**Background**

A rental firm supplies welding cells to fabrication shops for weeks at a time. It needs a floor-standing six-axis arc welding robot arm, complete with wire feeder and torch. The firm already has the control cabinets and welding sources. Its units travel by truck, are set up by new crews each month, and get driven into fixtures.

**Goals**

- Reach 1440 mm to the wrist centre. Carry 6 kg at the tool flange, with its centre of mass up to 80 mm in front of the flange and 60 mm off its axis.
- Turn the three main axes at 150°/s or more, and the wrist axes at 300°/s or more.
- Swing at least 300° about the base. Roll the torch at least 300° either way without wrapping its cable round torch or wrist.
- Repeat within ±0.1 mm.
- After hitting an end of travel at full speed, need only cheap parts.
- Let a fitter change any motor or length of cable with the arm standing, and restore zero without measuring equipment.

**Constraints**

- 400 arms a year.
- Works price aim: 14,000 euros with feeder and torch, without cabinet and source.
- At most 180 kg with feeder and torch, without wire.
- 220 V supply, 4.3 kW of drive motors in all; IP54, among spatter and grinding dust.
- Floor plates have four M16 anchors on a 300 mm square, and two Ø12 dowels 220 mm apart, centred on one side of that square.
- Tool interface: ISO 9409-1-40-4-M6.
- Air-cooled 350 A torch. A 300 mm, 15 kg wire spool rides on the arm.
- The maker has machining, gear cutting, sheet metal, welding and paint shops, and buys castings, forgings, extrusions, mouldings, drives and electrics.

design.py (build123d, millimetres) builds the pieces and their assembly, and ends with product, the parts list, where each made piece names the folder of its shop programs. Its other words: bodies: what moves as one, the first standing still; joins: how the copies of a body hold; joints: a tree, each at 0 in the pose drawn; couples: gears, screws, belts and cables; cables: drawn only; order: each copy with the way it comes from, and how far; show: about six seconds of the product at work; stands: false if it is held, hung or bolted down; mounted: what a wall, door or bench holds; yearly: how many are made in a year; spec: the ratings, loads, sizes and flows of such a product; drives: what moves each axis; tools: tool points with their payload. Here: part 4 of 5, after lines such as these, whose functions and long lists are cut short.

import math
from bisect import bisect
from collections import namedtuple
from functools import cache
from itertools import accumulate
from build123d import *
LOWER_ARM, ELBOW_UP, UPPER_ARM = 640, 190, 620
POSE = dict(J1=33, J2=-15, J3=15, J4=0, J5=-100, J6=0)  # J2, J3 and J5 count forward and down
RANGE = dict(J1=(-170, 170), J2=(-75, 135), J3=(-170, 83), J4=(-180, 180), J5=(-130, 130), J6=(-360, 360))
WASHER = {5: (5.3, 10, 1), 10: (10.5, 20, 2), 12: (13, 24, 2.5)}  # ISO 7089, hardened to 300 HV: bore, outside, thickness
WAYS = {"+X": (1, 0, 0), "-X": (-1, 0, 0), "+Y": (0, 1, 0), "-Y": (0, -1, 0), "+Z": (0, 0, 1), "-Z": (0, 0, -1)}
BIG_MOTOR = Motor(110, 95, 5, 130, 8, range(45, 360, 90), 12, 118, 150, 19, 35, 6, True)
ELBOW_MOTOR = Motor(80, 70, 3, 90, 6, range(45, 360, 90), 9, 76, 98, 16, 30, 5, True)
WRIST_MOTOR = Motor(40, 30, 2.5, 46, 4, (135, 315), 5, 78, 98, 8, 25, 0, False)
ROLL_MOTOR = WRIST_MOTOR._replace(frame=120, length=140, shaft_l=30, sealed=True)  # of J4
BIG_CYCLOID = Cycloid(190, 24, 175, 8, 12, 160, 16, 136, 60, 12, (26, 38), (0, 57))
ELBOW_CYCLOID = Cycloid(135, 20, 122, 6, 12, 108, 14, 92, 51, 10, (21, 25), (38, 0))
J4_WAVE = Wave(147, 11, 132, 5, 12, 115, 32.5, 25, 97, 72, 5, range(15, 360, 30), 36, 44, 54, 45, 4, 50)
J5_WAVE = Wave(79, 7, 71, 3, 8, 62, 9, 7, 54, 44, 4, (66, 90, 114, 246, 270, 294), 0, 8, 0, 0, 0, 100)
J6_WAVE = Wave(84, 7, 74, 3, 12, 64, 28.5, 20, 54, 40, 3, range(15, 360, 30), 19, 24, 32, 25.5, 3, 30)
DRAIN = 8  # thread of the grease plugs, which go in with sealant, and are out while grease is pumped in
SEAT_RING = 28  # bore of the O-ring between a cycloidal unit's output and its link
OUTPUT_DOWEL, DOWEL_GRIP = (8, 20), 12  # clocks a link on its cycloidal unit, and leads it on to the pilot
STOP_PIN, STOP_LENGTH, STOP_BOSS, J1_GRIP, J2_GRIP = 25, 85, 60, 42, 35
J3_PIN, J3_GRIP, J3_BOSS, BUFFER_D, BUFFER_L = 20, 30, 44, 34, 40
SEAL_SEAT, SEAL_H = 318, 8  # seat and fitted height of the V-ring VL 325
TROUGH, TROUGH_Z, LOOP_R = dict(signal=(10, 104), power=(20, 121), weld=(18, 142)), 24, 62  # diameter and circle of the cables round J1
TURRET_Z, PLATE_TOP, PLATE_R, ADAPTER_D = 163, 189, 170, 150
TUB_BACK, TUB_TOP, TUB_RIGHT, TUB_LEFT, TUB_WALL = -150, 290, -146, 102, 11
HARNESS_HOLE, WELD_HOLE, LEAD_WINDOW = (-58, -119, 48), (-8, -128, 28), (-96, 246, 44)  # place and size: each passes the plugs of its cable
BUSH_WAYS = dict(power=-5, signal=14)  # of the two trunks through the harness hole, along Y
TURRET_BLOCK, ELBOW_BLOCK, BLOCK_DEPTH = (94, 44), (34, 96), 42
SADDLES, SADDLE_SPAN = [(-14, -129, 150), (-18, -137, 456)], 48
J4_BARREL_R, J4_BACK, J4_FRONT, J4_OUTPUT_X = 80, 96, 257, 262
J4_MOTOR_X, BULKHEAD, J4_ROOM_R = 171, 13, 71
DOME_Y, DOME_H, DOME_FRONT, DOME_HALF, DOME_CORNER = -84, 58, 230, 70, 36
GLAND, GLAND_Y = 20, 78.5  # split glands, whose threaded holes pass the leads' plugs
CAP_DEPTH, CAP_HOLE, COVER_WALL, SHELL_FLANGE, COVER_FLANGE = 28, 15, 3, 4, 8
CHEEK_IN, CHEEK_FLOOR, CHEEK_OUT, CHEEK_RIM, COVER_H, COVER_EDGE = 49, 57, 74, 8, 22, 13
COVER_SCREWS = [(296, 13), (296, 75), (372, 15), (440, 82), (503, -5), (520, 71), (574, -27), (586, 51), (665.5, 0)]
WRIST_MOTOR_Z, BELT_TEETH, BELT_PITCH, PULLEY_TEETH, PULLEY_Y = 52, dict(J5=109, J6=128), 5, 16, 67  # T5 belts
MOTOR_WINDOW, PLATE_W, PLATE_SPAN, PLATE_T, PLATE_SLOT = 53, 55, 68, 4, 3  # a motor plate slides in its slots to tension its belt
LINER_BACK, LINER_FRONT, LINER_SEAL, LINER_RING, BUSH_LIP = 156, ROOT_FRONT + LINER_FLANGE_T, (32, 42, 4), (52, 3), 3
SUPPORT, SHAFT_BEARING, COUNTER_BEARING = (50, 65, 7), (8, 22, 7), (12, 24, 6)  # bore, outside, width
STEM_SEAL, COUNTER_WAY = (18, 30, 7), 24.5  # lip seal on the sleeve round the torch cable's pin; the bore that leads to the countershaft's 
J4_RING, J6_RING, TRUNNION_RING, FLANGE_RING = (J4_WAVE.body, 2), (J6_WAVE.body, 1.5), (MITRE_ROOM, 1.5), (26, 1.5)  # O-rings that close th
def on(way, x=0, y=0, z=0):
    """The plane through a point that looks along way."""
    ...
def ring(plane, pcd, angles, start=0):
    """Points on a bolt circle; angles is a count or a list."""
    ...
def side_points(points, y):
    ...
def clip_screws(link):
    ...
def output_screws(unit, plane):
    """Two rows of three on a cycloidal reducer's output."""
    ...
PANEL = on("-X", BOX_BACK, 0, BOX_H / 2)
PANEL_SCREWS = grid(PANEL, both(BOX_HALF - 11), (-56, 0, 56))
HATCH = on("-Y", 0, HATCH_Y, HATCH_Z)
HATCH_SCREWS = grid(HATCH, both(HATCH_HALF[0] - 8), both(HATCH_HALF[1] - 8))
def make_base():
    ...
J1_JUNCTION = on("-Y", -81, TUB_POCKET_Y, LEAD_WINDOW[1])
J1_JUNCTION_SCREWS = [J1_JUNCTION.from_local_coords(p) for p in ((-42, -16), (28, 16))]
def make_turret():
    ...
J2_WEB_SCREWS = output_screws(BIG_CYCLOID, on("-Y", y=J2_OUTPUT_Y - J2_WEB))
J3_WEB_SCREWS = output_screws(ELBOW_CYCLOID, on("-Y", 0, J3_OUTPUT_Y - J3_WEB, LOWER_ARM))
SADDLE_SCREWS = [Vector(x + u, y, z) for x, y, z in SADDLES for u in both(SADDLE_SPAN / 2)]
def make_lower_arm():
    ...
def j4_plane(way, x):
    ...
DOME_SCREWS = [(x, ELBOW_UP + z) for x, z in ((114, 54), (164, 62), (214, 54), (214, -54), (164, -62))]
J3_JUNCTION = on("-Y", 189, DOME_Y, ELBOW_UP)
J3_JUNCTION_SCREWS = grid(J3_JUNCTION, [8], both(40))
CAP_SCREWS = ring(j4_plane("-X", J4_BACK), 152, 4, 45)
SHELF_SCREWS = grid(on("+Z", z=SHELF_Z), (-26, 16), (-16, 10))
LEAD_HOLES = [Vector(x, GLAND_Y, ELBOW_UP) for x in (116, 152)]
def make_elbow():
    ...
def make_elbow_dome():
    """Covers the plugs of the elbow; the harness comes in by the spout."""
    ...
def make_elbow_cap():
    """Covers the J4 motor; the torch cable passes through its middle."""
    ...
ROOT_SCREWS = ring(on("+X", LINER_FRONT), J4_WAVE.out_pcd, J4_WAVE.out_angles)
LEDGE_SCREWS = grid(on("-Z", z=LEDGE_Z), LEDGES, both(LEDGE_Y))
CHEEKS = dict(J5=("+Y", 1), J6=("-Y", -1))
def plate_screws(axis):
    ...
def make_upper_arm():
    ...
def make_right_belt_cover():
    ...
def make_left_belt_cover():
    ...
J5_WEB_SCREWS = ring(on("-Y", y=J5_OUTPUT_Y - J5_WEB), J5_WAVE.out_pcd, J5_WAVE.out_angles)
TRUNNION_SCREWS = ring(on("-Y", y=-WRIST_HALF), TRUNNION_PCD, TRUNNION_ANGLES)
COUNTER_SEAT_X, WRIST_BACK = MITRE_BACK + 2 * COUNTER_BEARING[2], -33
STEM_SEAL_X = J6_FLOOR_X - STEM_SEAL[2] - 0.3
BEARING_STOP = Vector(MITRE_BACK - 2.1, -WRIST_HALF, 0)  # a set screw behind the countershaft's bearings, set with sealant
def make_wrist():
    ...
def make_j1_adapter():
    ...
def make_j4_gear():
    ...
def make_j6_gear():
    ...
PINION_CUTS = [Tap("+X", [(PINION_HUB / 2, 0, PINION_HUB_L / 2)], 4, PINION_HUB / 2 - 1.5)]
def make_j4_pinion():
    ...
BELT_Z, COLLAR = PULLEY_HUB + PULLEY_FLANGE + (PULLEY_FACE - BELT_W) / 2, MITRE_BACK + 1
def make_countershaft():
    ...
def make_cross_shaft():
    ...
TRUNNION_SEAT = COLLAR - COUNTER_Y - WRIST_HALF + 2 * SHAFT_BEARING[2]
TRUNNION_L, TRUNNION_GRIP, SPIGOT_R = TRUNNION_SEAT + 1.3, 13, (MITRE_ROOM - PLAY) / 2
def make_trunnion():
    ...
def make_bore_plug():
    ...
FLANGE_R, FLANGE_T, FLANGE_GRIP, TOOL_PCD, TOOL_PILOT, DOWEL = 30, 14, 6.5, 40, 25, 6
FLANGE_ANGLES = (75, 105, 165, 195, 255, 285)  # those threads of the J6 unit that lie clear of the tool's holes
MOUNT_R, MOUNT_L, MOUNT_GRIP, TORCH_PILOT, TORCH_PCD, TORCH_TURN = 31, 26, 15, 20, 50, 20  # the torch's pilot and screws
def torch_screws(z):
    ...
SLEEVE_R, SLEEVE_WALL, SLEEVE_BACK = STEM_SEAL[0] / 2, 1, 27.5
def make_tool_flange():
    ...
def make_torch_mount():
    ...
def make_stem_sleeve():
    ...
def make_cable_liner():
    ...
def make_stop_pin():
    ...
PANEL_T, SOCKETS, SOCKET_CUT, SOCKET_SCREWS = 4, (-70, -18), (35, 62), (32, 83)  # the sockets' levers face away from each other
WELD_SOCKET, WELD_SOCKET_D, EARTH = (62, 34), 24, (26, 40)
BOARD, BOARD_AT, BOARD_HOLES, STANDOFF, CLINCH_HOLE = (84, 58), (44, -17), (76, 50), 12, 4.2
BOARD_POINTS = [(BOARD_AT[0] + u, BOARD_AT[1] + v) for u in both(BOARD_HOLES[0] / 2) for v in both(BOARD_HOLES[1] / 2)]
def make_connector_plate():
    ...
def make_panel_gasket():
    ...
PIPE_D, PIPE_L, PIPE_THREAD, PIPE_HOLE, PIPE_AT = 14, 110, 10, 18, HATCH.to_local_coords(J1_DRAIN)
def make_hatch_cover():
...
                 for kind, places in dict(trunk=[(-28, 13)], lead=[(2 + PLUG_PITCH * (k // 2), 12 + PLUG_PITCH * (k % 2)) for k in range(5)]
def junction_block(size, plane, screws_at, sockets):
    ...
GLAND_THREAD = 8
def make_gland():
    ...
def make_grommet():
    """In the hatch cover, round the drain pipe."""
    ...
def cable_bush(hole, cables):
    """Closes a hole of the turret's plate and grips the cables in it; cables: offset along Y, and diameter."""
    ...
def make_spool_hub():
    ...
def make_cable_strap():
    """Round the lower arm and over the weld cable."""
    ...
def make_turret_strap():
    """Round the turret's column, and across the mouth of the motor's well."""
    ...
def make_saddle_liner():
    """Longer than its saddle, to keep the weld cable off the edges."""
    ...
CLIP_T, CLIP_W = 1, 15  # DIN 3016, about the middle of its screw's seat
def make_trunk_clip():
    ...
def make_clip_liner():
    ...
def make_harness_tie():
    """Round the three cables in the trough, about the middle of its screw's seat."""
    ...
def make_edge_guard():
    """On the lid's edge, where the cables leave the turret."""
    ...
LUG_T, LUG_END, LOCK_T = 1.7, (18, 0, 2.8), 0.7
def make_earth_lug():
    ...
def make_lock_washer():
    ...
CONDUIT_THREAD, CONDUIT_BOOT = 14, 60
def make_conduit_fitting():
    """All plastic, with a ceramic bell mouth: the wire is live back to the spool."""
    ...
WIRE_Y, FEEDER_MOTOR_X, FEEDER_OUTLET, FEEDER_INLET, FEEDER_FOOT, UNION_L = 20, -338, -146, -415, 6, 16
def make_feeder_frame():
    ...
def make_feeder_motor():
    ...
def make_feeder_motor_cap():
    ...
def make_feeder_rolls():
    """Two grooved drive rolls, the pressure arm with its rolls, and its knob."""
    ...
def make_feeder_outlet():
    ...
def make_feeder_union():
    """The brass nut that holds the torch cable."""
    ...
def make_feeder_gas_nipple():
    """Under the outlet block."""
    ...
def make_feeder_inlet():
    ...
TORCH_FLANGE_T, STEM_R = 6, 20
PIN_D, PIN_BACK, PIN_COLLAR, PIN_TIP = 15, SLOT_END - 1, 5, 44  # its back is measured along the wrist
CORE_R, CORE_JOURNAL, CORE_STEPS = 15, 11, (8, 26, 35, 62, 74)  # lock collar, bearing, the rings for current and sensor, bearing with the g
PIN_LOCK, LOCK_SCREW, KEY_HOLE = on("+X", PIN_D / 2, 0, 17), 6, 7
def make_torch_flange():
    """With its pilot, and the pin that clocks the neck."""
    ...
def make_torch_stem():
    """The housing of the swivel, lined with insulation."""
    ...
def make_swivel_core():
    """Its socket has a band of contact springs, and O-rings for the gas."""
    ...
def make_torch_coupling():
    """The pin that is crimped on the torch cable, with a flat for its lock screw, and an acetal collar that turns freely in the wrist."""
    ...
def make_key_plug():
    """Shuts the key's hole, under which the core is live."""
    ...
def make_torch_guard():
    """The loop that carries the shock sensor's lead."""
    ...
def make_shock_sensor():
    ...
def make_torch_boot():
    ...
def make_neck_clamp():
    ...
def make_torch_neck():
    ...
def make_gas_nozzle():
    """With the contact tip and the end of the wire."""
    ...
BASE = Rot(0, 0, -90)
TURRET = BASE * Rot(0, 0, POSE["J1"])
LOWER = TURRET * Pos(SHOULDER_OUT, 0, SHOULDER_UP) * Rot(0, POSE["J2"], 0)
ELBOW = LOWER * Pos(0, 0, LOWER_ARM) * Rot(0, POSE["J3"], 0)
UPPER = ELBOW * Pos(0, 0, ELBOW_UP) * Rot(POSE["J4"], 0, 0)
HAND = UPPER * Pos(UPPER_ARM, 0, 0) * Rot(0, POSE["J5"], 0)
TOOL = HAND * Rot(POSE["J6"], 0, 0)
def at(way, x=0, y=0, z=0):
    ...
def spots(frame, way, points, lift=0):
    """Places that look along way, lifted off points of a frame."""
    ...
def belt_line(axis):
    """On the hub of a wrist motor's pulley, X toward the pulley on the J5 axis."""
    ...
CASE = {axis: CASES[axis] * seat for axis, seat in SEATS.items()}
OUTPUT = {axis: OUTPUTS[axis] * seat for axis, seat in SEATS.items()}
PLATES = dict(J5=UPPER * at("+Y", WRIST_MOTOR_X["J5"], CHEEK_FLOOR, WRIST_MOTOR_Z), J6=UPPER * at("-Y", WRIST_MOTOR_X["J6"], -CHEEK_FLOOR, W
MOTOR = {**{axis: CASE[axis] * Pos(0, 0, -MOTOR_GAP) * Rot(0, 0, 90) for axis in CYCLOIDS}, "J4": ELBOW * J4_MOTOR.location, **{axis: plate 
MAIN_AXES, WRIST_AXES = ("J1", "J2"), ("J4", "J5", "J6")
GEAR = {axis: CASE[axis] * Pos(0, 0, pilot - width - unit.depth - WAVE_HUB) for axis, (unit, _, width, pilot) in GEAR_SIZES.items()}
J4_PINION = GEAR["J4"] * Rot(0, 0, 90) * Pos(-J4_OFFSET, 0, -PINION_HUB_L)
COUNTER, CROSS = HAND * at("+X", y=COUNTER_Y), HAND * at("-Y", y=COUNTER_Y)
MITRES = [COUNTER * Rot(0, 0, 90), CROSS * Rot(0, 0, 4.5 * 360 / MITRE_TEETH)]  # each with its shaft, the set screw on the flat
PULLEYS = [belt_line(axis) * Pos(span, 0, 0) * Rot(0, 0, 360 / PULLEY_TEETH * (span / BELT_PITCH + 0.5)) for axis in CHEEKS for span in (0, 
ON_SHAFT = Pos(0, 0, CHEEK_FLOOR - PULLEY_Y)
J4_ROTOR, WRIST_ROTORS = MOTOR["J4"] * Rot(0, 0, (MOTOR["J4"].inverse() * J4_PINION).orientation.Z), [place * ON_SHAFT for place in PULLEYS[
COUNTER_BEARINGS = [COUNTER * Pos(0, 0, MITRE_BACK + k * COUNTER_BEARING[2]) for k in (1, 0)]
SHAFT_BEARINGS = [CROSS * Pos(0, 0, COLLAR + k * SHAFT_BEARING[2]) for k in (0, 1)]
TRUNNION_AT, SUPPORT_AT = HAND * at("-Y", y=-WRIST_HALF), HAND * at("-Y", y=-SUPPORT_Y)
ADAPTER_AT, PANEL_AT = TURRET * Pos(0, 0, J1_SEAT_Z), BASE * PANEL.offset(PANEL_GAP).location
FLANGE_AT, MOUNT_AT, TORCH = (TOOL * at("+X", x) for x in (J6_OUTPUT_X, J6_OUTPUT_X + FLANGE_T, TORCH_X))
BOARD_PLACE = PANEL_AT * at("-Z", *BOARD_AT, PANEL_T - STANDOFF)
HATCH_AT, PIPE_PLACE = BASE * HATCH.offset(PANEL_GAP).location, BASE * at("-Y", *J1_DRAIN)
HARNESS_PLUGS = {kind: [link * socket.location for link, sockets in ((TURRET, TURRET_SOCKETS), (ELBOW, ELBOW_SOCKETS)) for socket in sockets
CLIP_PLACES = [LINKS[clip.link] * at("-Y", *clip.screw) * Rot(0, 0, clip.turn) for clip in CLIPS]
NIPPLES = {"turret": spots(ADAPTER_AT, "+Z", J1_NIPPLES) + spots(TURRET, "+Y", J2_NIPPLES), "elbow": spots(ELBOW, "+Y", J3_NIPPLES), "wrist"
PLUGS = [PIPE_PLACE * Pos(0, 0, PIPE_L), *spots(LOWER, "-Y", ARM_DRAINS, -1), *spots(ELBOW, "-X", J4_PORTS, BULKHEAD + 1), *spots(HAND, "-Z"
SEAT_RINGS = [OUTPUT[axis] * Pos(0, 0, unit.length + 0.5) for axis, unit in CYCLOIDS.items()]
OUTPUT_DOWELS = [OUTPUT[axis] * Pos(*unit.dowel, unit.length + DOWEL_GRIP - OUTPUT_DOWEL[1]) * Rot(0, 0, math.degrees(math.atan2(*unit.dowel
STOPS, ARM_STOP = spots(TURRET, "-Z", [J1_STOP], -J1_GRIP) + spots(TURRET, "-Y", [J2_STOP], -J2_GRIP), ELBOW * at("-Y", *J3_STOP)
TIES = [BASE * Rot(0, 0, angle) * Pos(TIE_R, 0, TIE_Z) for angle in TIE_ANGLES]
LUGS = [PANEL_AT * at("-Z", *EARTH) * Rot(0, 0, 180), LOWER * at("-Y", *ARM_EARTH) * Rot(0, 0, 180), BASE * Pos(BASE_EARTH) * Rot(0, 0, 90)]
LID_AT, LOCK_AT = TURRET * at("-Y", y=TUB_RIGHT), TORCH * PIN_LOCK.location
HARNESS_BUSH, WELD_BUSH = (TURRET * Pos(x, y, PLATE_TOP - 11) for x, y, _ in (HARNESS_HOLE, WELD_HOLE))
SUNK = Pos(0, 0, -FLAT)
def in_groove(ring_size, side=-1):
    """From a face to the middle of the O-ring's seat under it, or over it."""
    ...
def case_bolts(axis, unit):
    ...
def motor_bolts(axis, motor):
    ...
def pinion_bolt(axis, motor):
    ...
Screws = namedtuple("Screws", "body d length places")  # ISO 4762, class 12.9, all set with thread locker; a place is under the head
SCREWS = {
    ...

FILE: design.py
    "J2 output screw": Screws("lower arm", 12, 40, spots(LOWER, "-Y", J2_WEB_SCREWS, WASHER[12][2])),
    "Saddle screw": Screws("lower arm", 5, 10, spots(LOWER, "-Y", SADDLE_SCREWS, SADDLE_T)),
    "Clip screw": Screws("lower arm", 6, 12, spots(LOWER, "-Y", clip_screws("lower arm"), 2 * CLIP_T)),
    "Bonding screw": Screws("lower arm", 6, 12, [LUGS[1] * Pos(0, 0, LUG_T + LOCK_T)]),
    "J3 output screw": Screws("lower arm", 10, 35, spots(LOWER, "-Y", J3_WEB_SCREWS, WASHER[10][2])),
    "J3 case screw": Screws("elbow", 6, 35, case_bolts("J3", ELBOW_CYCLOID)),
    "J3 motor screw": Screws("elbow", 6, 20, motor_bolts("J3", ELBOW_MOTOR)),
    "J3 pinion screw": Screws("J3 rotor", 5, 50, pinion_bolt("J3", ELBOW_MOTOR)),
    "J4 case screw": Screws("elbow", 5, 20, case_bolts("J4", J4_WAVE)),
    "J4 gear screw": Screws("J4 input", 4, 12, spots(GEAR["J4"], "-Z", ring(Plane.XY, J4_WAVE.hub_pcd, 6))),
    "J4 motor screw": Screws("elbow", 4, 12, motor_bolts("J4", ROLL_MOTOR)),
    "Elbow junction screw": Screws("elbow", 4, 50, spots(ELBOW, "-Y", J3_JUNCTION_SCREWS, BLOCK_DEPTH)),
    "Elbow clip screw": Screws("elbow", 6, 12, spots(ELBOW, "-Y", clip_screws("elbow"), 2 * CLIP_T)),
    "Dome screw": Screws("elbow", 4, 12, spots(ELBOW, "-Y", side_points(DOME_SCREWS, DOME_Y), SHELL_FLANGE)),
    "Cap screw": Screws("elbow", 4, 12, spots(ELBOW, "-X", CAP_SCREWS, SHELL_FLANGE)),
    "Shelf screw": Screws("elbow", 8, 16, spots(ELBOW, "+Z", SHELF_SCREWS, SHELF_T)),
    "Feeder screw": Screws("elbow", 6, 12, spots(ELBOW, "+Z", FEEDER_SCREWS, FEEDER_FOOT)),
    "J4 output screw": Screws("upper arm", 5, 25, spots(UPPER, "+X", ROOT_SCREWS, WASHER[5][2])),
    "J5 case screw": Screws("upper arm", 3, 14, case_bolts("J5", J5_WAVE)),
    "J5 motor screw": Screws("upper arm", 4, 10, motor_bolts("J5", WRIST_MOTOR)),
    "J6 motor screw": Screws("upper arm", 4, 10, motor_bolts("J6", WRIST_MOTOR)),
    "J5 plate screw": Screws("upper arm", 4, 12, spots(UPPER, "+Y", plate_screws("J5"), PLATE_T)),
    "J6 plate screw": Screws("upper arm", 4, 12, spots(UPPER, "-Y", plate_screws("J6"), PLATE_T)),
    "Guard screw": Screws("upper arm", 4, 8, spots(UPPER, "-Z", LEDGE_SCREWS, GUARD_T)),
    "Left cover screw": Screws("upper arm", 4, 16, spots(UPPER, "+Y", side_points(COVER_SCREWS, CHEEK_OUT), COVER_FLANGE)),
    "Right cover screw": Screws("upper arm", 4, 16, spots(UPPER, "-Y", side_points(COVER_SCREWS, -CHEEK_OUT), COVER_FLANGE)),
    "J5 output screw": Screws("wrist", 4, 12, spots(HAND, "-Y", J5_WEB_SCREWS)),
    "Trunnion screw": Screws("wrist", 4, 20, spots(HAND, "-Y", TRUNNION_SCREWS, TRUNNION_GRIP)),
    "J6 case screw": Screws("wrist", 3, 14, case_bolts("J6", J6_WAVE)),
    "J6 gear screw": Screws("J6 input", 3, 10, spots(GEAR["J6"], "-Z", ring(Plane.XY, J6_WAVE.hub_pcd, 6))),
    "Flange screw": Screws("flange", 3, 14, spots(FLANGE_AT, "+Z", ring(Plane.XY, J6_WAVE.out_pcd, FLANGE_ANGLES), FLANGE_GRIP)),
    "Mount screw": Screws("flange", 6, 25, spots(MOUNT_AT, "+Z", ring(Plane.XY, TOOL_PCD, 4, 45), MOUNT_GRIP)),
    "Torch screw": Screws("flange", 5, 16, spots(TORCH, "+Z", torch_screws(TORCH_FLANGE_T))),
}


def screws(name):
    _, d, length, places = SCREWS[name]
    return [place * cap_screw(d, length) for place in places]


def copies(piece, places):
    return [place * piece for place in places]


if __name__ == "__main__":
    main_motor, elbow_motor, roll_motor, wrist_motor = servo(BIG_MOTOR), servo(ELBOW_MOTOR), servo(ROLL_MOTOR), servo(WRIST_MOTOR)
    main_motors, wrist_motors = [MOTOR[axis] for axis in MAIN_AXES], [MOTOR[axis] for axis in PLATES]
    main_rings, elbow_rings, main_cases = cycloid_rings(BIG_CYCLOID), cycloid_rings(ELBOW_CYCLOID), [CASE[axis] for axis in MAIN_AXES]
    support, shaft_bearing, counter_bearing = bearing_rings(*SUPPORT), bearing_rings(*SHAFT_BEARING), bearing_rings(*COUNTER_BEARING)
    assembly = Compound(children=[
        BASE * make_base(),  # Base-1
        BASE * Pos(0, 0, TURRET_Z - SEAL_H) * make_turret_seal(),  # Turret seal-1
        PIPE_PLACE * make_drain_pipe(),  # Drain pipe-1
        BASE * HATCH.location * make_hatch_gasket(),  # Hatch gasket-1
        HATCH_AT * make_hatch_cover(),  # Hatch cover-1
        HATCH_AT * Pos(PIPE_AT.X, PIPE_AT.Y) * make_grommet(),  # Grommet-1
        *copies(make_harness_tie(), TIES),  # Harness tie
        BASE * PANEL.location * make_panel_gasket(),  # Panel gasket-1
        *copies(make_panel_spacer(), spots(BASE, "-X", PANEL_SCREWS) + spots(BASE, "-Y", HATCH_SCREWS)),  # Panel spacer
        PANEL_AT * make_connector_plate(),  # Connector plate-1
        *copies(make_base_socket(), [PANEL_AT * Pos(x, 0, PANEL_T) * Rot(0, 0, turn) for x, turn in zip(SOCKETS, (180, 0))]),  # Base socket
        PANEL_AT * Pos(*WELD_SOCKET, PANEL_T) * make_weld_socket(),  # Weld socket-1
        PANEL_AT * at("-Z", *WELD_SOCKET) * nut(WELD_SOCKET_D, 30, 6),  # Socket nut-1
        *copies(make_earth_lug(), LUGS),  # Earth lug
        *copies(make_lock_washer(), [lug * Pos(0, 0, LUG_T) for lug in LUGS]),  # Toothed washer
        PANEL_AT * Pos(*EARTH, PANEL_T) * nut(6, 10, 5.2),  # Earth nut-1
        *copies(make_standoff(), spots(PANEL_AT, "-Z", BOARD_POINTS, -PANEL_T)),  # Standoff
        BOARD_PLACE * make_battery_board(),  # Battery board-1

        TURRET * make_turret(),  # Turret-1
        ADAPTER_AT * make_j1_adapter(),  # J1 adapter-1
        *copies(cycloid_case(BIG_CYCLOID), main_cases),  # Main reducer case
        *copies(main_rings["inner bearing"], main_cases),  # Main reducer inner bearing
        *copies(main_rings["outer bearing"], main_cases),  # Main reducer outer bearing
        *copies(main_rings["seal"], main_cases),  # Main reducer seal
        *copies(cycloid_output(BIG_CYCLOID, BIG_MOTOR), [OUTPUT[axis] for axis in MAIN_AXES]),  # Main reducer output
        *copies(cycloid_pinion(BIG_MOTOR), main_motors),  # Main reducer pinion
        *[place * Pos(0, 0, -BIG_CYCLOID.pilot_l / 2) * o_ring(BIG_CYCLOID.body - 3) for place in main_cases],  # Main reducer O-ring
        *copies(main_motor["housing"], main_motors),  # Main motor housing
        *copies(main_motor["stator"], main_motors),  # Main motor stator
        *copies(main_motor["rotor"], main_motors),  # Main motor rotor
        *copies(main_motor["front bearing"], main_motors),  # Main motor front bearing
        *copies(main_motor["rear bearing"], main_motors),  # Main motor rear bearing
        *copies(main_motor["brake"], main_motors),  # Main motor brake
        *copies(main_motor["encoder"], main_motors),  # Main motor encoder
        *copies(lip_seal(*oil_seal(BIG_MOTOR)), main_motors),  # Main motor oil seal
        *[place * Pos(0, 0, -0.5) * o_ring(BIG_MOTOR.pilot + 3) for place in main_motors],  # Main motor O-ring
        *copies(o_ring(SEAT_RING), SEAT_RINGS),  # Output O-ring
        *copies(diamond_pin(), OUTPUT_DOWELS),  # Output dowel
        *copies(make_stop_pin(), STOPS),  # Stop pin
        *copies(buffer(STOP_PIN), [place * Pos(0, 0, STOP_LENGTH - BUFFER_L) for place in STOPS]),  # Stop buffer
        HARNESS_BUSH * cable_bush(HARNESS_HOLE, [(y, TROUGH[name][0]) for name, y in BUSH_WAYS.items()]),  # Harness bush-1
        WELD_BUSH * cable_bush(WELD_HOLE, [(0, WELD_CABLE_D)]),  # Weld cable bush-1
        TURRET * J1_JUNCTION.location * junction_block(TURRET_BLOCK, J1_JUNCTION, J1_JUNCTION_SCREWS, TURRET_SOCKETS),  # Turret junction block-1
        ELBOW * J3_JUNCTION.location * junction_block(ELBOW_BLOCK, J3_JUNCTION, J3_JUNCTION_SCREWS, ELBOW_SOCKETS),  # Elbow junction block-1
        *copies(harness_plug("power"), HARNESS_PLUGS["power"]),  # Power plug
        *copies(harness_plug("signal"), HARNESS_PLUGS["signal"]),  # Signal plug
        *copies(harness_plug("trunk"), HARNESS_PLUGS["trunk"]),  # Trunk plug
        *copies(harness_plug("lead"), HARNESS_PLUGS["lead"]),  # Lead plug
        TURRET * make_turret_strap(),  # Turret strap-1
        LID_AT * make_turret_lid(),  # Turret lid-1
        LID_AT * make_edge_guard(),  # Edge guard-1
        TURRET * make_spool_bracket(),  # Spool bracket-1
        TURRET * at("+Y", SPOOL_AT[0], TUB_LEFT + BRACKET_T, SPOOL_AT[1]) * make_spool_hub(),  # Spool hub-1
        TURRET * Pos(CONDUIT_TOP) * make_conduit_fitting(),  # Conduit fitting-1
        TURRET * at("-Z", *CONDUIT_TOP) * Pos(0, 0, BRACKET_T) * nut(CONDUIT_D, 22, 6),  # Conduit nut-1

        LOWER * make_lower_arm(),  # Lower arm-1
        *copies(make_cable_saddle(), spots(LOWER, "-Y", SADDLES)),  # Cable saddle

        *copies(make_saddle_liner(), [LOWER * Pos(x, y - SADDLE_H / 2, z) for x, y, z in SADDLES]),  # Saddle liner
        *copies(make_trunk_clip(), CLIP_PLACES),  # Trunk clip
        *copies(make_clip_liner(), CLIP_PLACES),  # Clip liner
        *copies(washer(BIG_CYCLOID.out_screw), spots(LOWER, "-Y", J2_WEB_SCREWS)),  # J2 washer
        *copies(washer(ELBOW_CYCLOID.out_screw), spots(LOWER, "-Y", J3_WEB_SCREWS)),  # J3 washer
        LOWER * make_cable_strap(),  # Cable strap-1

        ELBOW * make_elbow(),  # Elbow-1
        ARM_STOP * Pos(0, 0, -J3_GRIP) * dowel_pin(J3_PIN, J3_GRIP + BUFFER_L),  # Arm stop pin-1
        ARM_STOP * buffer(J3_PIN),  # Arm buffer-1
        CASE["J3"] * cycloid_case(ELBOW_CYCLOID),  # J3 reducer case-1
        CASE["J3"] * elbow_rings["inner bearing"],  # J3 reducer inner bearing-1
        CASE["J3"] * elbow_rings["outer bearing"],  # J3 reducer outer bearing-1
        CASE["J3"] * elbow_rings["seal"],  # J3 reducer seal-1
        OUTPUT["J3"] * cycloid_output(ELBOW_CYCLOID, ELBOW_MOTOR),  # J3 reducer output-1
        MOTOR["J3"] * cycloid_pinion(ELBOW_MOTOR),  # J3 reducer pinion-1
        CASE["J3"] * Pos(0, 0, -ELBOW_CYCLOID.pilot_l / 2) * o_ring(ELBOW_CYCLOID.body - 3),  # J3 reducer O-ring-1
        MOTOR["J3"] * elbow_motor["housing"],  # J3 motor housing-1
        MOTOR["J3"] * elbow_motor["stator"],  # J3 motor stator-1
        MOTOR["J3"] * elbow_motor["rotor"],  # J3 motor rotor-1
        MOTOR["J3"] * elbow_motor["front bearing"],  # J3 motor front bearing-1
        MOTOR["J3"] * elbow_motor["rear bearing"],  # J3 motor rear bearing-1
        MOTOR["J3"] * elbow_motor["brake"],  # J3 motor brake-1
        MOTOR["J3"] * elbow_motor["encoder"],  # J3 motor encoder-1
        MOTOR["J3"] * lip_seal(*oil_seal(ELBOW_MOTOR)),  # J3 motor oil seal-1
        MOTOR["J3"] * Pos(0, 0, -0.5) * o_ring(ELBOW_MOTOR.pilot + 3),  # J3 motor O-ring-1
        CASE["J4"] * wave_housing(J4_WAVE),  # J4 reducer housing-1
        CASE["J4"] * sealed_bearing(*wave_bearing(J4_WAVE)),  # J4 reducer bearing-1
        OUTPUT["J4"] * wave_output(J4_WAVE),  # J4 reducer output-1
        CASE["J4"] * wave_input(J4_WAVE),  # J4 wave generator-1
        CASE["J4"] * in_groove(J4_RING) * o_ring(*J4_RING),  # J4 reducer O-ring-1
        ELBOW * at("+X", J4_MOTOR_X + BULKHEAD - LINER_SEAL[2], 0, ELBOW_UP) * lip_seal(*LINER_SEAL),  # Liner seal-1
        GEAR["J4"] * make_j4_gear(),  # J4 gear-1
        J4_PINION * make_j4_pinion(),  # J4 pinion-1
        J4_PINION * at("+X", *PINION_CUTS[0].at[0]) * SUNK * set_screw(4, 5),  # Pinion set screw-1
        MOTOR["J4"] * roll_motor["housing"],  # J4 motor housing-1
        MOTOR["J4"] * roll_motor["stator"],  # J4 motor stator-1
        J4_ROTOR * roll_motor["rotor"],  # J4 motor rotor-1
        MOTOR["J4"] * roll_motor["front bearing"],  # J4 motor front bearing-1
        MOTOR["J4"] * roll_motor["rear bearing"],  # J4 motor rear bearing-1
        MOTOR["J4"] * roll_motor["brake"],  # J4 motor brake-1
        MOTOR["J4"] * roll_motor["encoder"],  # J4 motor encoder-1
        MOTOR["J4"] * lip_seal(*oil_seal(ROLL_MOTOR)),  # J4 motor oil seal-1
        MOTOR["J4"] * Pos(0, 0, -0.5) * o_ring(ROLL_MOTOR.pilot + 3),  # J4 motor O-ring-1
        *copies(wrist_motor["housing"], wrist_motors),  # Wrist motor housing
        *copies(wrist_motor["stator"], wrist_motors),  # Wrist motor stator
        *copies(wrist_motor["rotor"], WRIST_ROTORS),  # Wrist motor rotor
        *copies(wrist_motor["front bearing"], wrist_motors),  # Wrist motor front bearing
        *copies(wrist_motor["rear bearing"], wrist_motors),  # Wrist motor rear bearing
        *copies(wrist_motor["brake"], wrist_motors),  # Wrist motor brake
        *copies(wrist_motor["encoder"], wrist_motors),  # Wrist motor encoder
        ELBOW * make_elbow_dome(),  # Elbow dome-1
        *copies(make_gland(), spots(ELBOW, "+Y", LEAD_HOLES)),  # Cable gland
        ELBOW * j4_plane("-X", J4_BACK).location * make_elbow_cap(),  # Elbow cap-1
        ELBOW * make_feeder_shelf(),  # Feeder shelf-1
        ELBOW * make_feeder_frame(),  # Feeder frame-1
        ELBOW * make_feeder_motor(),  # Feeder motor-1
        ELBOW * make_feeder_motor_cap(),  # Feeder motor cap-1
        ELBOW * make_feeder_rolls(),  # Feeder rolls-1
        ELBOW * make_feeder_outlet(),  # Feeder outlet-1
        ELBOW * make_feeder_union(),  # Feeder union-1
        ELBOW * make_feeder_gas_nipple(),  # Feeder gas nipple-1
        ELBOW * make_feeder_inlet(),  # Feeder inlet-1

        UPPER * make_upper_arm(),  # Upper arm-1
        UPPER * at("+X", LINER_BACK) * make_cable_liner(),  # Cable liner-1
        UPPER * at("+X", LINER_BACK) * make_liner_bush(),  # Liner bush-1
        UPPER * at("+X", J4_OUTPUT_X) * in_groove(LINER_RING, 1) * o_ring(*LINER_RING),  # Liner O-ring-1
        *copies(washer(J4_WAVE.out_screw), spots(UPPER, "+X", ROOT_SCREWS)),  # J4 washer
        CASE["J5"] * wave_housing(J5_WAVE),  # J5 reducer housing-1
        CASE["J5"] * sealed_bearing(*wave_bearing(J5_WAVE)),  # J5 reducer bearing-1
        OUTPUT["J5"] * wave_output(J5_WAVE),  # J5 reducer output-1
        PULLEYS[1] * ON_SHAFT * wave_input(J5_WAVE),  # J5 wave generator-1
        *copies(make_motor_plate(), PLATES.values()),  # Motor plate
        *copies(timing_pulley(1), PULLEYS[::2]),  # Motor pulley
        *copies(timing_pulley(2), PULLEYS[1::2]),  # Pulley
        *copies(set_screw(4, 5), [place * PULLEY_SCREW.location * SUNK for place in PULLEYS]),  # Pulley set screw
        belt_line("J5") * Pos(0, 0, BELT_Z) * belt("J5"),  # J5 belt-1
        belt_line("J6") * Pos(0, 0, BELT_Z) * belt("J6"),  # J6 belt-1
        UPPER * make_motor_guard(),  # Motor guard-1
        UPPER * make_left_belt_cover(),  # Left belt cover-1
        UPPER * make_right_belt_cover(),  # Right belt cover-1

        HAND * make_wrist(),  # Wrist-1
        TRUNNION_AT * make_trunnion(),  # Trunnion-1
        TRUNNION_AT * in_groove(TRUNNION_RING) * o_ring(*TRUNNION_RING),  # Trunnion O-ring-1
        SUPPORT_AT * support[0],  # Support bearing inner-1
        SUPPORT_AT * support[1],  # Support bearing outer-1
        TRUNNION_AT * make_snap_ring(),  # Snap ring-1
        MITRES[1] * make_cross_shaft(),  # Cross shaft-1
        *copies(shaft_bearing[0], SHAFT_BEARINGS),  # Cross shaft bearing inner
        *copies(shaft_bearing[1], SHAFT_BEARINGS),  # Cross shaft bearing outer
        TRUNNION_AT * Pos(0, 0, TRUNNION_SEAT) * make_pulley_spacer(),  # Pulley spacer-1
        *copies(make_mitre_gear(), MITRES),  # Mitre gear
        *copies(set_screw(4, 4), [place * MITRE_SCREW.location * SUNK for place in MITRES]),  # Mitre set screw
        MITRES[0] * make_countershaft(),  # Countershaft-1
        *copies(counter_bearing[0], COUNTER_BEARINGS),  # Countershaft bearing inner
        *copies(counter_bearing[1], COUNTER_BEARINGS),  # Countershaft bearing outer
        HAND * at("-Y", *BEARING_STOP) * SUNK * set_screw(4, 8),  # Bearing stop screw-1
        HAND * at("+X", STEM_SEAL_X) * lip_seal(*STEM_SEAL),  # Stem seal-1
        COUNTER * Pos(0, 0, WRIST_BACK) * make_bore_plug(),  # Bore plug-1
        CASE["J6"] * wave_housing(J6_WAVE),  # J6 reducer housing-1
        CASE["J6"] * sealed_bearing(*wave_bearing(J6_WAVE)),  # J6 reducer bearing-1
        OUTPUT["J6"] * wave_output(J6_WAVE),  # J6 reducer output-1
        CASE["J6"] * wave_input(J6_WAVE),  # J6 wave generator-1
        CASE["J6"] * in_groove(J6_RING) * o_ring(*J6_RING),  # J6 reducer O-ring-1
        GEAR["J6"] * make_j6_gear(),  # J6 gear-1
        *copies(make_grease_nipple(), sum(NIPPLES.values(), [])),  # Grease nipple
        *copies(set_screw(DRAIN, DRAIN), PLUGS),  # Grease plug

        FLANGE_AT * make_tool_flange(),  # Tool flange-1
        FLANGE_AT * in_groove(FLANGE_RING, 1) * o_ring(*FLANGE_RING),  # Flange O-ring-1
        TOOL * at("+X", SLEEVE_BACK) * make_stem_sleeve(),  # Stem sleeve-1
        MOUNT_AT * Pos(TOOL_PCD / 2, 0, -DOWEL) * dowel_pin(DOWEL, 2 * DOWEL),  # Dowel-1
        MOUNT_AT * make_torch_mount(),  # Torch mount-1
        TORCH * make_torch_flange(),  # Torch flange-1
        TORCH * make_torch_stem(),  # Torch stem-1
        TORCH * make_swivel_core(),  # Swivel core-1
        TORCH * make_torch_coupling(),  # Torch coupling-1
        LOCK_AT * Pos(0, 0, LOCK_SCREW) * SUNK * set_screw(LOCK_SCREW, LOCK_SCREW),  # Coupling set screw-1
        LOCK_AT * Pos(0, 0, STEM_R - 1 - PIN_D / 2) * make_key_plug(),  # Key plug-1
        TORCH * make_torch_guard(),  # Torch guard-1
        TORCH * make_shock_sensor(),  # Shock sensor-1
        TORCH * make_torch_boot(),  # Torch boot-1
        TORCH * make_neck_clamp(),  # Neck clamp-1
        TORCH * make_torch_neck(),  # Torch neck-1
        TORCH * make_gas_nozzle(),  # Gas nozzle-1

        *screws("J1 output screw"),  # J1 output screw
        *screws("Tie screw"),  # Tie screw
        *screws("Panel screw"),  # Panel screw
        *screws("Hatch screw"),  # Hatch screw
        *screws("Socket screw"),  # Socket screw
        *screws("Earth screw"),  # Earth screw
        *screws("Base earth screw"),  # Base earth screw
        *screws("Board screw"),  # Board screw
        *screws("J1 case screw"),  # J1 case screw
        *screws("J1 motor screw"),  # J1 motor screw
        *screws("J1 pinion screw"),  # J1 pinion screw
        *screws("Turret junction screw"),  # Turret junction screw
        *screws("Turret clip screw"),  # Turret clip screw
        *screws("Lid screw"),  # Lid screw
        *screws("Bracket screw"),  # Bracket screw
        *screws("Hub screw"),  # Hub screw
        *screws("J2 case screw"),  # J2 case screw
        *screws("J2 motor screw"),  # J2 motor screw
        *screws("J2 pinion screw"),  # J2 pinion screw
        *screws("J2 output screw"),  # J2 output screw
        *screws("Saddle screw"),  # Saddle screw
        *screws("Clip screw"),  # Clip screw
        *screws("Bonding screw"),  # Bonding screw
        *screws("J3 output screw"),  # J3 output screw
        *screws("J3 case screw"),  # J3 case screw
        *screws("J3 motor screw"),  # J3 motor screw
        *screws("J3 pinion screw"),  # J3 pinion screw
        *screws("J4 case screw"),  # J4 case screw
        *screws("J4 gear screw"),  # J4 gear screw
        *screws("J4 motor screw"),  # J4 motor screw
        *screws("Elbow junction screw"),  # Elbow junction screw
        *screws("Elbow clip screw"),  # Elbow clip screw
        *screws("Dome screw"),  # Dome screw
        *screws("Cap screw"),  # Cap screw
        *screws("Shelf screw"),  # Shelf screw
        *screws("Feeder screw"),  # Feeder screw
        *screws("J4 output screw"),  # J4 output screw
        *screws("J5 case screw"),  # J5 case screw
        *screws("J5 motor screw"),  # J5 motor screw
        *screws("J6 motor screw"),  # J6 motor screw
        *screws("J5 plate screw"),  # J5 plate screw
        *screws("J6 plate screw"),  # J6 plate screw
        *screws("Guard screw"),  # Guard screw
        *screws("Left cover screw"),  # Left cover screw
        *screws("Right cover screw"),  # Right cover screw
        *screws("J5 output screw"),  # J5 output screw
        *screws("Trunnion screw"),  # Trunnion screw
        *screws("J6 case screw"),  # J6 case screw
        *screws("J6 gear screw"),  # J6 gear screw
        *screws("Flange screw"),  # Flange screw
        *screws("Mount screw"),  # Mount screw
        *screws("Torch screw"),  # Torch screw
    ])


# ---------------------------------------------------------------- the product

BLUE, DARK, IRON, CAST_ALU, ALU, STEEL, SHEET = "#3f7fd6 paint", "#26282c paint", "cast iron", "aluminium A356", "aluminium 6061-T6", "alloy steel 42CrMo4", "mild steel S235"
# The foundry delivers the A356 castings heat-treated to T6 (165 MPa yield), before they are machined
MADE = {
    "Base": (IRON, BLUE), "Turret": (IRON, BLUE), "Lower arm": (CAST_ALU, BLUE), "Elbow": (CAST_ALU, BLUE), "Upper arm": (CAST_ALU, BLUE), "Wrist": (CAST_ALU, BLUE),
    "Left belt cover": (CAST_ALU, BLUE), "Right belt cover": (CAST_ALU, BLUE), "Elbow dome": ("ABS", BLUE), "Elbow cap": ("ABS", BLUE),
    "J1 adapter": (ALU, "aluminium"), "Torch mount": (ALU, "anodised aluminium"), "Bore plug": (ALU, BLUE), "Cable liner": (ALU, "black anodised aluminium"),
    "J4 gear": (STEEL, "steel"), "J4 pinion": (STEEL, "steel"), "J6 gear": (STEEL, "steel"), "Countershaft": (STEEL, "steel"), "Cross shaft": (STEEL, "steel"),
    "Trunnion": (STEEL, "blackened steel"), "Tool flange": (STEEL, "blackened steel"), "Stem sleeve": ("stainless steel 304", "stainless steel"),
    "Connector plate": (SHEET, "zinc steel"), "Turret lid": (SHEET, BLUE), "Motor plate": (SHEET, "zinc steel"), "Motor guard": (SHEET, BLUE),
    "Feeder shelf": (SHEET, BLUE), "Spool bracket": (SHEET, DARK), "Cable saddle": ("stainless steel 304", "stainless steel"), "Battery board": ("FR4", "green plastic"),
    "Panel gasket": ("foam", "black rubber"), "Hatch gasket": ("foam", "black rubber"), "Hatch cover": (SHEET, BLUE), "Stop pin": ("structural steel S355", "blackened steel"),
}


def bought(name, finish, grams=None, **more):
    return {"bought": name, "finish": finish, **({"grams": grams} if grams else {}), **more}


MOTOR_BEARINGS, CYCLOID_RINGS = ("front bearing", "rear bearing"), ("reducer inner bearing", "reducer outer bearing", "reducer seal")


def servo_pieces(prefix, name, motor, grams):
    shares = dict(housing=(0.35, "#1d1e21 paint"), stator=(0.27, "copper"), rotor=(0.19, "steel"), brake=(0.15, "steel"), encoder=(0.04, "black plastic"))
    pieces = {f"{prefix} motor {part}": bought(name, finish, round(share * grams)) for part, (share, finish) in shares.items()}
    pieces.update({f"{prefix} motor {part}": bought(name, "steel") for part in MOTOR_BEARINGS})
    if motor.key:
        pieces[f"{prefix} motor rotor"]["threads"] = threads([(0, 0, motor.shaft_l)], motor.key, 16)
    if motor.sealed:
        pieces[f"{prefix} motor O-ring"] = {"bought": f"ORING {motor.pilot + 3}x2"}
        pieces[f"{prefix} motor oil seal"] = bought(name, "black rubber", material="rubber NBR")
    return pieces


def cycloid_pieces(prefix, name, unit, grams):
    return {f"{prefix} reducer case": bought(name, "blackened steel", round(0.29 * grams)), f"{prefix} reducer pinion": bought(name, "steel", round(0.02 * grams)),
            f"{prefix} reducer output": bought(name, "steel", round(0.62 * grams), threads=threads(output_screws(unit, on("+Z", z=unit.length)), unit.out_screw, 22)),
            f"{prefix} reducer inner bearing": bought(name, "steel"), f"{prefix} reducer outer bearing": bought(name, "steel"), f"{prefix} reducer seal": bought(name, "black rubber", material="rubber NBR"),
            f"{prefix} reducer O-ring": {"bought": f"ORING {unit.body - 3}x2"}}


def wave_pieces(axis, name, unit, grams):
    return {f"{axis} reducer housing": bought(name, "blackened steel", round(0.65 * grams)), f"{axis} reducer bearing": bought(name, "steel"),
            f"{axis} reducer output": bought(name, "steel", round(0.25 * grams), threads=threads(*wave_output_holes(unit))),
            f"{axis} wave generator": bought(name, "steel", round(0.07 * grams), threads=threads(*wave_input_holes(unit)) if unit.bore else [])}


FEEDER = "MIG feeder unit for robots, four rolls, 24 V 80 W, with gas valve"  # its live parts are insulated from its frame
WELDING_TORCH = "air-cooled MIG robot torch 350 A, 45 degree neck, with endless swivel in an insulated stem, pinned flange and shock sensor"
JUNCTION_SET = "harness junction block with keyed sockets and their latching plugs, 400 V, IP65"
SUPPORT_BEARING = "thin section bearing 50 x 65 x 7, radial, sealed, 6.1 kN"
TRUNK_CLIP, POLYURETHANE = "rubber-lined pipe clip DIN 3016, 20 x 15, for M6", "polyurethane rubber, 90 Shore A"
PIECES = {
    **{name: {"folder": name.lower().replace(" ", "_"), "material": material, "finish": finish} for name, (material, finish) in MADE.items()},
    **servo_pieces("Main", "AC servo motor 1.5 kW 220 V, 4.8 N m, 110 frame, IP65, shaft with key and oil seal, with 24 V brake of 8 N m, absolute encoder and thermal protector", BIG_MOTOR, 7300),
    **servo_pieces("J3", "AC servo motor 750 W 220 V, 2.4 N m, 80 frame, IP65, shaft with key and oil seal, with 24 V brake of 3 N m, absolute encoder and thermal protector", ELBOW_MOTOR, 2700),
    # J4: 0.52 N m x 62/26 is 1.24 N m at the unit, of which 0.3 turn it empty; at 50:1 and 80% the rest gives 37 N m
    **servo_pieces("J4", "AC servo motor 350 W 220 V, 0.52 N m at 6500 r/min, 40 frame, IP65, shaft with flat and oil seal, with 24 V brake of 0.6 N m, absolute encoder and thermal protector", ROLL_MOTOR, 950),
    **servo_pieces("Wrist", "AC servo motor 100 W 220 V, 0.32 N m, up to 7000 r/min, 40 frame, IP65, shaft with flat, with 24 V brake of 0.32 N m, absolute encoder and thermal protector", WRIST_MOTOR, 600),
    **cycloid_pieces("Main", "cycloidal reducer 190 across, 121:1, 412 N m, with main bearings and seal", BIG_CYCLOID, 9300),
    **cycloid_pieces("J3", "cycloidal reducer 135 across, 121:1, 167 N m, with main bearings and seal", ELBOW_CYCLOID, 4300),
    **wave_pieces("J4", "strain wave reducer size 32, hollow shaft, 50:1, output sealed, input open to the gears, with crossed roller bearing", J4_WAVE, 4200),
    **wave_pieces("J5", "strain wave reducer size 17, short, input shaft with flat, 100:1, sealed, with crossed roller bearing", J5_WAVE, 500),
    **wave_pieces("J6", "strain wave reducer size 17, hollow shaft, 30:1, sealed, with crossed roller bearing", J6_WAVE, 700),
    "Support bearing inner": bought(SUPPORT_BEARING, "steel", 20), "Support bearing outer": bought(SUPPORT_BEARING, "steel", 32),
    "Snap ring": bought("light shaft snap ring SW 50, 1.5 x 2.3", "blackened steel", 4, material="spring steel"),
    **{f"Cross shaft bearing {part}": {"bought": "BEARING 608-2RS C3"} for part in ("inner", "outer")},
    **{f"Countershaft bearing {part}": {"bought": "BEARING 6901-2RS C3"} for part in ("inner", "outer")},
    "Mitre gear": bought("mitre gear module 1, 20 teeth, bore 8, hardened", "steel", 18, threads=threads([MITRE_SCREW.origin], 4, 4, "+X")),
    **{name: bought(f"timing pulley T5, 16 teeth, for a 10 belt, bore 8, {flanges}", "aluminium", grams, threads=threads([PULLEY_SCREW.origin], 4, 5, "+X"))
       for name, flanges, grams in (("Pulley", "two flanges", 19), ("Motor pulley", "one flange", 17))},
    **{f"{axis} belt": bought(f"timing belt T5, 10 wide, endless, {teeth * BELT_PITCH} long, {teeth} teeth", "black rubber", teeth // 8, material="rubber") for axis, teeth in BELT_TEETH.items()},
    "Pulley spacer": bought("shim ring 8.1 x 10.5 x 0.5, steel", "steel"), "Panel spacer": bought("spacer ring 5.3 x 8 x 2, steel", "zinc steel"),
    "Pinion set screw": {"bought": "ISO4026 M4x5"}, "Pulley set screw": {"bought": "ISO4026 M4x5"}, "Mitre set screw": {"bought": "ISO4026 M4x4"},
    "Bearing stop screw": {"bought": "ISO4026 M4x8"}, "Grease plug": {"bought": f"ISO4026 M{DRAIN}x{DRAIN}"}, "Earth nut": {"bought": "ISO4032 M6"},
    "Conduit nut": bought("lock nut M16x1.5, polyamide", "black plastic", 2, material="PA6-GF30", threads=threads([(0, 0, 6)], CONDUIT_D, 6)),
    **{f"{axis} washer": {"bought": f"ISO7089 M{unit.out_screw}", "material": "hardened steel, 300 HV"} for axis, unit in dict(J2=BIG_CYCLOID, J3=ELBOW_CYCLOID, J4=J4_WAVE).items()},
    **{f"{name} O-ring": {"bought": f"ORING {bore}x{cord}"}
       for name, (bore, cord) in {"J4 reducer": J4_RING, "Liner": LINER_RING, "J6 reducer": J6_RING, "Trunnion": TRUNNION_RING, "Flange": FLANGE_RING}.items()},
    "Output dowel": bought(f"hardened diamond dowel pin {OUTPUT_DOWEL[0]} p6 x {OUTPUT_DOWEL[1]}, relieved head g6, steel", "ground steel", material="hardened steel, 60 HRC"),
    "Arm stop pin": bought(f"hardened dowel pin {J3_PIN} m6 x {J3_GRIP + BUFFER_L}, steel, ISO 8734", "ground steel", material="hardened steel, 60 HRC"),
    **{name: bought(f"polyurethane buffer sleeve {pin} x {BUFFER_D}, {BUFFER_L} long", "black rubber", material=POLYURETHANE) for name, pin in (("Stop buffer", STOP_PIN), ("Arm buffer", J3_PIN))},
    "Drain pipe": bought(f"grease extension tube M{DRAIN}, {PIPE_L} long, steel", "zinc steel", 110,
                         threads=threads([(0, 0, 0)], DRAIN, PIPE_THREAD, male=True) + threads([(0, 0, PIPE_L)], DRAIN, PIPE_THREAD)),
    "Turret seal": bought("V-ring VL 325, nbr", "black rubber", material="rubber NBR"), "Edge guard": bought("rubber edge trim for 2 mm sheet", "black rubber", material="rubber NBR"),
    "Saddle liner": bought("split rubber cable sleeve 18 x 22, 26 long", "black rubber", material="rubber NBR"),
    "Trunk clip": bought(TRUNK_CLIP, "stainless steel", 15), "Clip liner": bought(TRUNK_CLIP, "black rubber", 4, material="rubber EPDM"),
    "Harness tie": bought("nylon harness strap with screw eye M6, 7.6 wide, 540 N", "black plastic", 3, material="PA6"),
    "Earth lug": bought("bare ring terminal 6 mm2, M6", "tin", 2.1, material="copper, tinned"), "Toothed washer": bought("toothed lock washer M6, DIN 6798 A", "zinc steel"),
    "Output O-ring": {"bought": f"ORING {SEAT_RING}x2"}, "Stem seal": bought("rotary shaft seal 18 x 30 x 7, type A, nbr", "black rubber", 8, material="rubber"),
    "Liner seal": bought("rotary shaft seal 32 x 42 x 4, nbr", "black rubber", 3, material="rubber"),
    "Liner bush": bought("rubber end bush for a 32 x 2 cable tube", "black rubber", 2, material="rubber NBR"),
    "Harness bush": bought("split rubber cable bush for a 48 hole, cables 20 and 10", "black rubber", material="rubber NBR"),
    "Weld cable bush": bought("split rubber cable bush for a 28 hole, cable 18", "black rubber", material="rubber NBR"),
    "Dowel": {"bought": f"ISO2338 {DOWEL}x{2 * DOWEL}"}, "Standoff": {"bought": f"STANDOFF M3x{STANDOFF}"},
    "Grease nipple": bought("straight grease nipple with M6 thread", "zinc steel", 3, threads=threads([(0, 0, 0)], 6, 5.5, male=True)),
    "Base socket": bought("heavy-duty bulkhead socket size 10B, three insert modules, 400 V, contacts up to 40 A, keyed, IP65", "grey paint", 260),
    "Weld socket": bought("insulated central welding connector 350 A, with gas and control pins", "black plastic", 160, threads=threads([(0, 0, 0)], WELD_SOCKET_D, 14, male=True)),
    "Socket nut": bought("lock nut M24x1.5, brass", "brass", 16, threads=threads([(0, 0, 6)], WELD_SOCKET_D, 6)),
    "Cable strap": bought("hook-and-loop cable strap, 30 wide", "#16245e fabric", 8, material="fabric"),
    "Turret strap": bought("hook-and-loop cable strap, 20 wide", "#16245e fabric", 7, material="fabric"),
    "Grommet": bought("rubber grommet, bore 14, for an 18 hole in a 4 wall", "black rubber", material="rubber NBR"),
    "Cable gland": bought("split cable gland M20x1.5 for ready-made leads of 5 to 9, polyamide", "black plastic", 12, material="PA6", threads=threads([(0, 0, 0)], GLAND, GLAND_THREAD, male=True)),
    **{name: bought(JUNCTION_SET, "black plastic", grams)
       for name, grams in {"Turret junction block": 180, "Elbow junction block": 140, "Power plug": 35, "Signal plug": 12, "Trunk plug": 35, "Lead plug": 10}.items()},
    "Spool hub": bought("insulating wire spool hub for 300 mm spools, with drag brake", "black plastic", 380, threads=threads([(0, 0, 0)], 10, 24, "-Z")),
    "Conduit fitting": bought("insulating wire conduit coupling M16x1.5, with ceramic inlet guide", "black plastic", 18, material="PA6-GF30", threads=threads([(0, 0, 0)], CONDUIT_D, CONDUIT_THREAD, male=True)),
    "Feeder frame": bought(FEEDER, "#1d1e21 paint", 1500), "Feeder motor": bought(FEEDER, "#1d1e21 paint", 1700), "Feeder motor cap": bought(FEEDER, "aluminium", 100),
    "Feeder rolls": bought(FEEDER, "steel", 450), "Feeder outlet": bought(FEEDER, "black plastic", 210), "Feeder inlet": bought(FEEDER, "black plastic", 50),
    "Feeder union": bought(FEEDER, "brass", 135, material="brass C360"), "Feeder gas nipple": bought(FEEDER, "brass", 30, material="brass C360"),
    "Torch stem": bought(WELDING_TORCH, "black plastic", 140), "Torch guard": bought(WELDING_TORCH, "black plastic", 10),
    "Torch flange": bought(WELDING_TORCH, "aluminium", 50),
    "Swivel core": bought(WELDING_TORCH, "brass", 170, material="brass C360", threads=threads([(CORE_R, 0, PIN_LOCK.origin.Z)], LOCK_SCREW, CORE_R - PIN_D / 2, "+X")),
    "Torch coupling": bought("insulated power pin of the torch cable, 15 across, for 350 A, gas, wire and sensor pair", "black plastic", 150),
    "Coupling set screw": {"bought": f"ISO4026 M{LOCK_SCREW}x{LOCK_SCREW}"}, "Key plug": bought("rubber blanking plug for a 7 hole", "black rubber", material="rubber NBR"),
    "Shock sensor": bought(WELDING_TORCH, "aluminium", 260), "Torch boot": bought(WELDING_TORCH, "black plastic", 30), "Neck clamp": bought(WELDING_TORCH, "aluminium", 90),
    "Torch neck": bought(WELDING_TORCH, "chrome", 150), "Gas nozzle": bought(WELDING_TORCH, "copper", 80),
    **{name: {"bought": f"ISO4762 M{s.d}x{s.length}"} for name, s in SCREWS.items()},
}


def named(name, *numbers):
    """Copies of a piece: those with these numbers, or all screws of that name."""
    return [f"{name}-{k}" for k in numbers or range(1, len(SCREWS[name].places) + 1)]


def first(*names):
    return [f"{name}-1" for name in names]


def motor_copy(axis, *parts):
    prefix, k = dict(J1=("Main", 1), J2=("Main", 2), J3=("J3", 1), J4=("J4", 1), J5=("Wrist", 1), J6=("Wrist", 2))[axis]
    return [f"{prefix} {part}-{k}" for part in parts]


def motor_fixed(axis):
    return motor_copy(axis, "motor housing", "motor stator", "motor brake", "motor encoder", *(f"motor {part}" for part in MOTOR_BEARINGS), *["motor oil seal"] * (axis not in CHEEKS))


def wave_unit(axis):
    return first(f"{axis} reducer housing", f"{axis} reducer bearing", f"{axis} reducer output", f"{axis} wave generator")


FEEDER_PARTS = first("Feeder frame", "Feeder motor", "Feeder motor cap", "Feeder rolls", "Feeder outlet", "Feeder union", "Feeder gas nipple", "Feeder inlet")
TORCH_PARTS = first("Torch flange", "Torch stem", "Torch guard", "Shock sensor", "Torch boot", "Neck clamp", "Torch neck", "Gas nozzle")
WASHERS = {axis: named(f"{axis} washer", *range(1, len(places) + 1)) for axis, places in dict(J2=J2_WEB_SCREWS, J3=J3_WEB_SCREWS, J4=ROOT_SCREWS).items()}
TURRET_LEADS, ELBOW_LEADS = named("Lead plug", 1, 2, 3, 4), named("Lead plug", 5, 6, 7, 8, 9)
CYCLOID_FIXED = ("reducer case", *CYCLOID_RINGS, "reducer O-ring", "motor O-ring")
BODIES = {
    "base": [*first("Base", "Main reducer output", "Output O-ring", "Output dowel", "Drain pipe", "Grease plug", "Turret seal", "Hatch cover", "Hatch gasket", "Grommet"),
             *named("Earth lug", 1, 3), *named("Toothed washer", 1, 3), *named("Harness tie", 1, 2)],
    "turret": [*first("Turret", "J1 adapter", "Turret strap", "Harness bush", "Weld cable bush", "Turret lid", "Edge guard", "Spool bracket", "Spool hub", "Conduit fitting", "Conduit nut"),
               *first("Turret junction block", "Power plug", "Signal plug", "Trunk plug", "Trunk clip", "Clip liner"), *TURRET_LEADS,
               *named("Stop pin", 1, 2), *named("Stop buffer", 1, 2), *named("Grease nipple", 1, 2, 3, 4),
               *motor_fixed("J1"), *motor_fixed("J2"), *motor_copy("J1", *CYCLOID_FIXED), *motor_copy("J2", *CYCLOID_FIXED)],
    "lower arm": ["Lower arm-1", "Main reducer output-2", "J3 reducer output-1", "Cable strap-1", "Earth lug-2", "Toothed washer-2", *WASHERS["J2"], *WASHERS["J3"],
                  *[copy for name in ("Cable saddle", "Saddle liner") for copy in named(name, 1, 2)],
                  *[copy for name in ("Output O-ring", "Output dowel", "Grease plug", "Trunk clip", "Clip liner") for copy in named(name, 2, 3)]],
    "elbow": [*first("Elbow", "Elbow dome", "Elbow cap", "J4 reducer housing", "J4 reducer bearing", "J4 reducer O-ring", "Liner seal", "Feeder shelf"), *named("Cable gland", 1, 2), *named("Grease nipple", 5, 6), *FEEDER_PARTS,
              "Elbow junction block-1", "Trunk plug-2", *ELBOW_LEADS, "Trunk clip-4", "Clip liner-4",
              "Arm stop pin-1", "Arm buffer-1", *named("Grease plug", 4, 5, 6), *motor_fixed("J3"), *motor_fixed("J4"), "J4 motor O-ring-1", *motor_copy("J3", *CYCLOID_FIXED)],
    "upper arm": [*first("Upper arm", "Cable liner", "J4 reducer output", "J5 reducer housing", "J5 reducer bearing", "J5 belt", "J6 belt", "Motor guard", "Left belt cover", "Right belt cover", "Support bearing outer"),
                  *first("Liner bush", "Liner O-ring"), *WASHERS["J4"], *named("Motor plate", 1, 2), *motor_fixed("J5"), *motor_fixed("J6")],
    "wrist": [*first("Wrist", "Trunnion", "Support bearing inner", "Snap ring", "J5 reducer output", "J6 reducer housing", "J6 reducer bearing", "Bore plug", "Bearing stop screw", "Stem seal"),
              *first("Trunnion O-ring", "J6 reducer O-ring", "Torch coupling", "Swivel core", "Coupling set screw"),
              *named("Grease nipple", 7, 8), *named("Grease plug", 7, 8), *named("Cross shaft bearing outer", 1, 2), *named("Countershaft bearing outer", 1, 2)],
    "flange": [*first("Tool flange", "J6 reducer output", "Stem sleeve", "Dowel", "Flange O-ring", "Torch mount", "Key plug"), *TORCH_PARTS],
    **{f"{axis} rotor": motor_copy(axis, "motor rotor", "reducer pinion") for axis in ("J1", "J2", "J3")},
    "J4 rotor": first("J4 motor rotor", "J4 pinion", "Pinion set screw"),
    "J4 input": first("J4 wave generator", "J4 gear"),
    "J5 rotor": ["Wrist motor rotor-1", "Motor pulley-1", "Pulley set screw-1"],
    "J5 input": ["J5 wave generator-1", "Pulley-1", "Pulley set screw-2"],
    "J6 rotor": ["Wrist motor rotor-2", "Motor pulley-2", "Pulley set screw-3"],
    "cross shaft": ["Cross shaft-1", "Pulley-2", "Pulley set screw-4", "Pulley spacer-1", "Mitre gear-2", "Mitre set screw-2", *named("Cross shaft bearing inner", 1, 2)],
    "countershaft": [*first("Countershaft", "Mitre gear", "Mitre set screw"), *named("Countershaft bearing inner", 1, 2)],
    "J6 input": first("J6 wave generator", "J6 gear"),
}
for screw_name, row in SCREWS.items():
    BODIES[row.body] += named(screw_name)


def point(frame, *xyz):
    return [round(v, 4) for v in (frame * Pos(*xyz)).position]


def heading(frame, way="+Z"):
    return [round(v, 7) for v in (frame * Pos(Vector(WAYS.get(way, way)).normalized())).position - frame.position]


def hinge(name, parent, child, frame, way="+Z"):
    travel = {"range": [end - POSE[name] for end in RANGE[name]]} if name in RANGE else {}
    return {"name": name, "type": "hinge", "on": parent, "moves": child, "at": point(frame, 0, 0, 0), "axis": heading(frame, way), **travel}


JOINTS = [
    hinge("J1", "base", "turret", ADAPTER_AT), hinge("J2", "turret", "lower arm", LOWER, "+Y"), hinge("J3", "lower arm", "elbow", ELBOW, "+Y"),
    hinge("J4", "elbow", "upper arm", CASE["J4"]), hinge("J5", "upper arm", "wrist", HAND, "+Y"), hinge("J6", "wrist", "flange", CASE["J6"]),
    *[hinge(f"{axis} rotor", link, f"{axis} rotor", MOTOR[axis]) for axis, link in zip(MOTOR, ("turret", "turret", "elbow", "elbow", "upper arm", "upper arm"))],
    *[hinge(f"{axis} input", link, f"{axis} input", CASE[axis]) for axis, link in zip(WRIST_AXES, ("elbow", "upper arm", "wrist"))],
    hinge("countershaft", "wrist", "countershaft", COUNTER), hinge("cross shaft", "wrist", "cross shaft", CROSS),
]
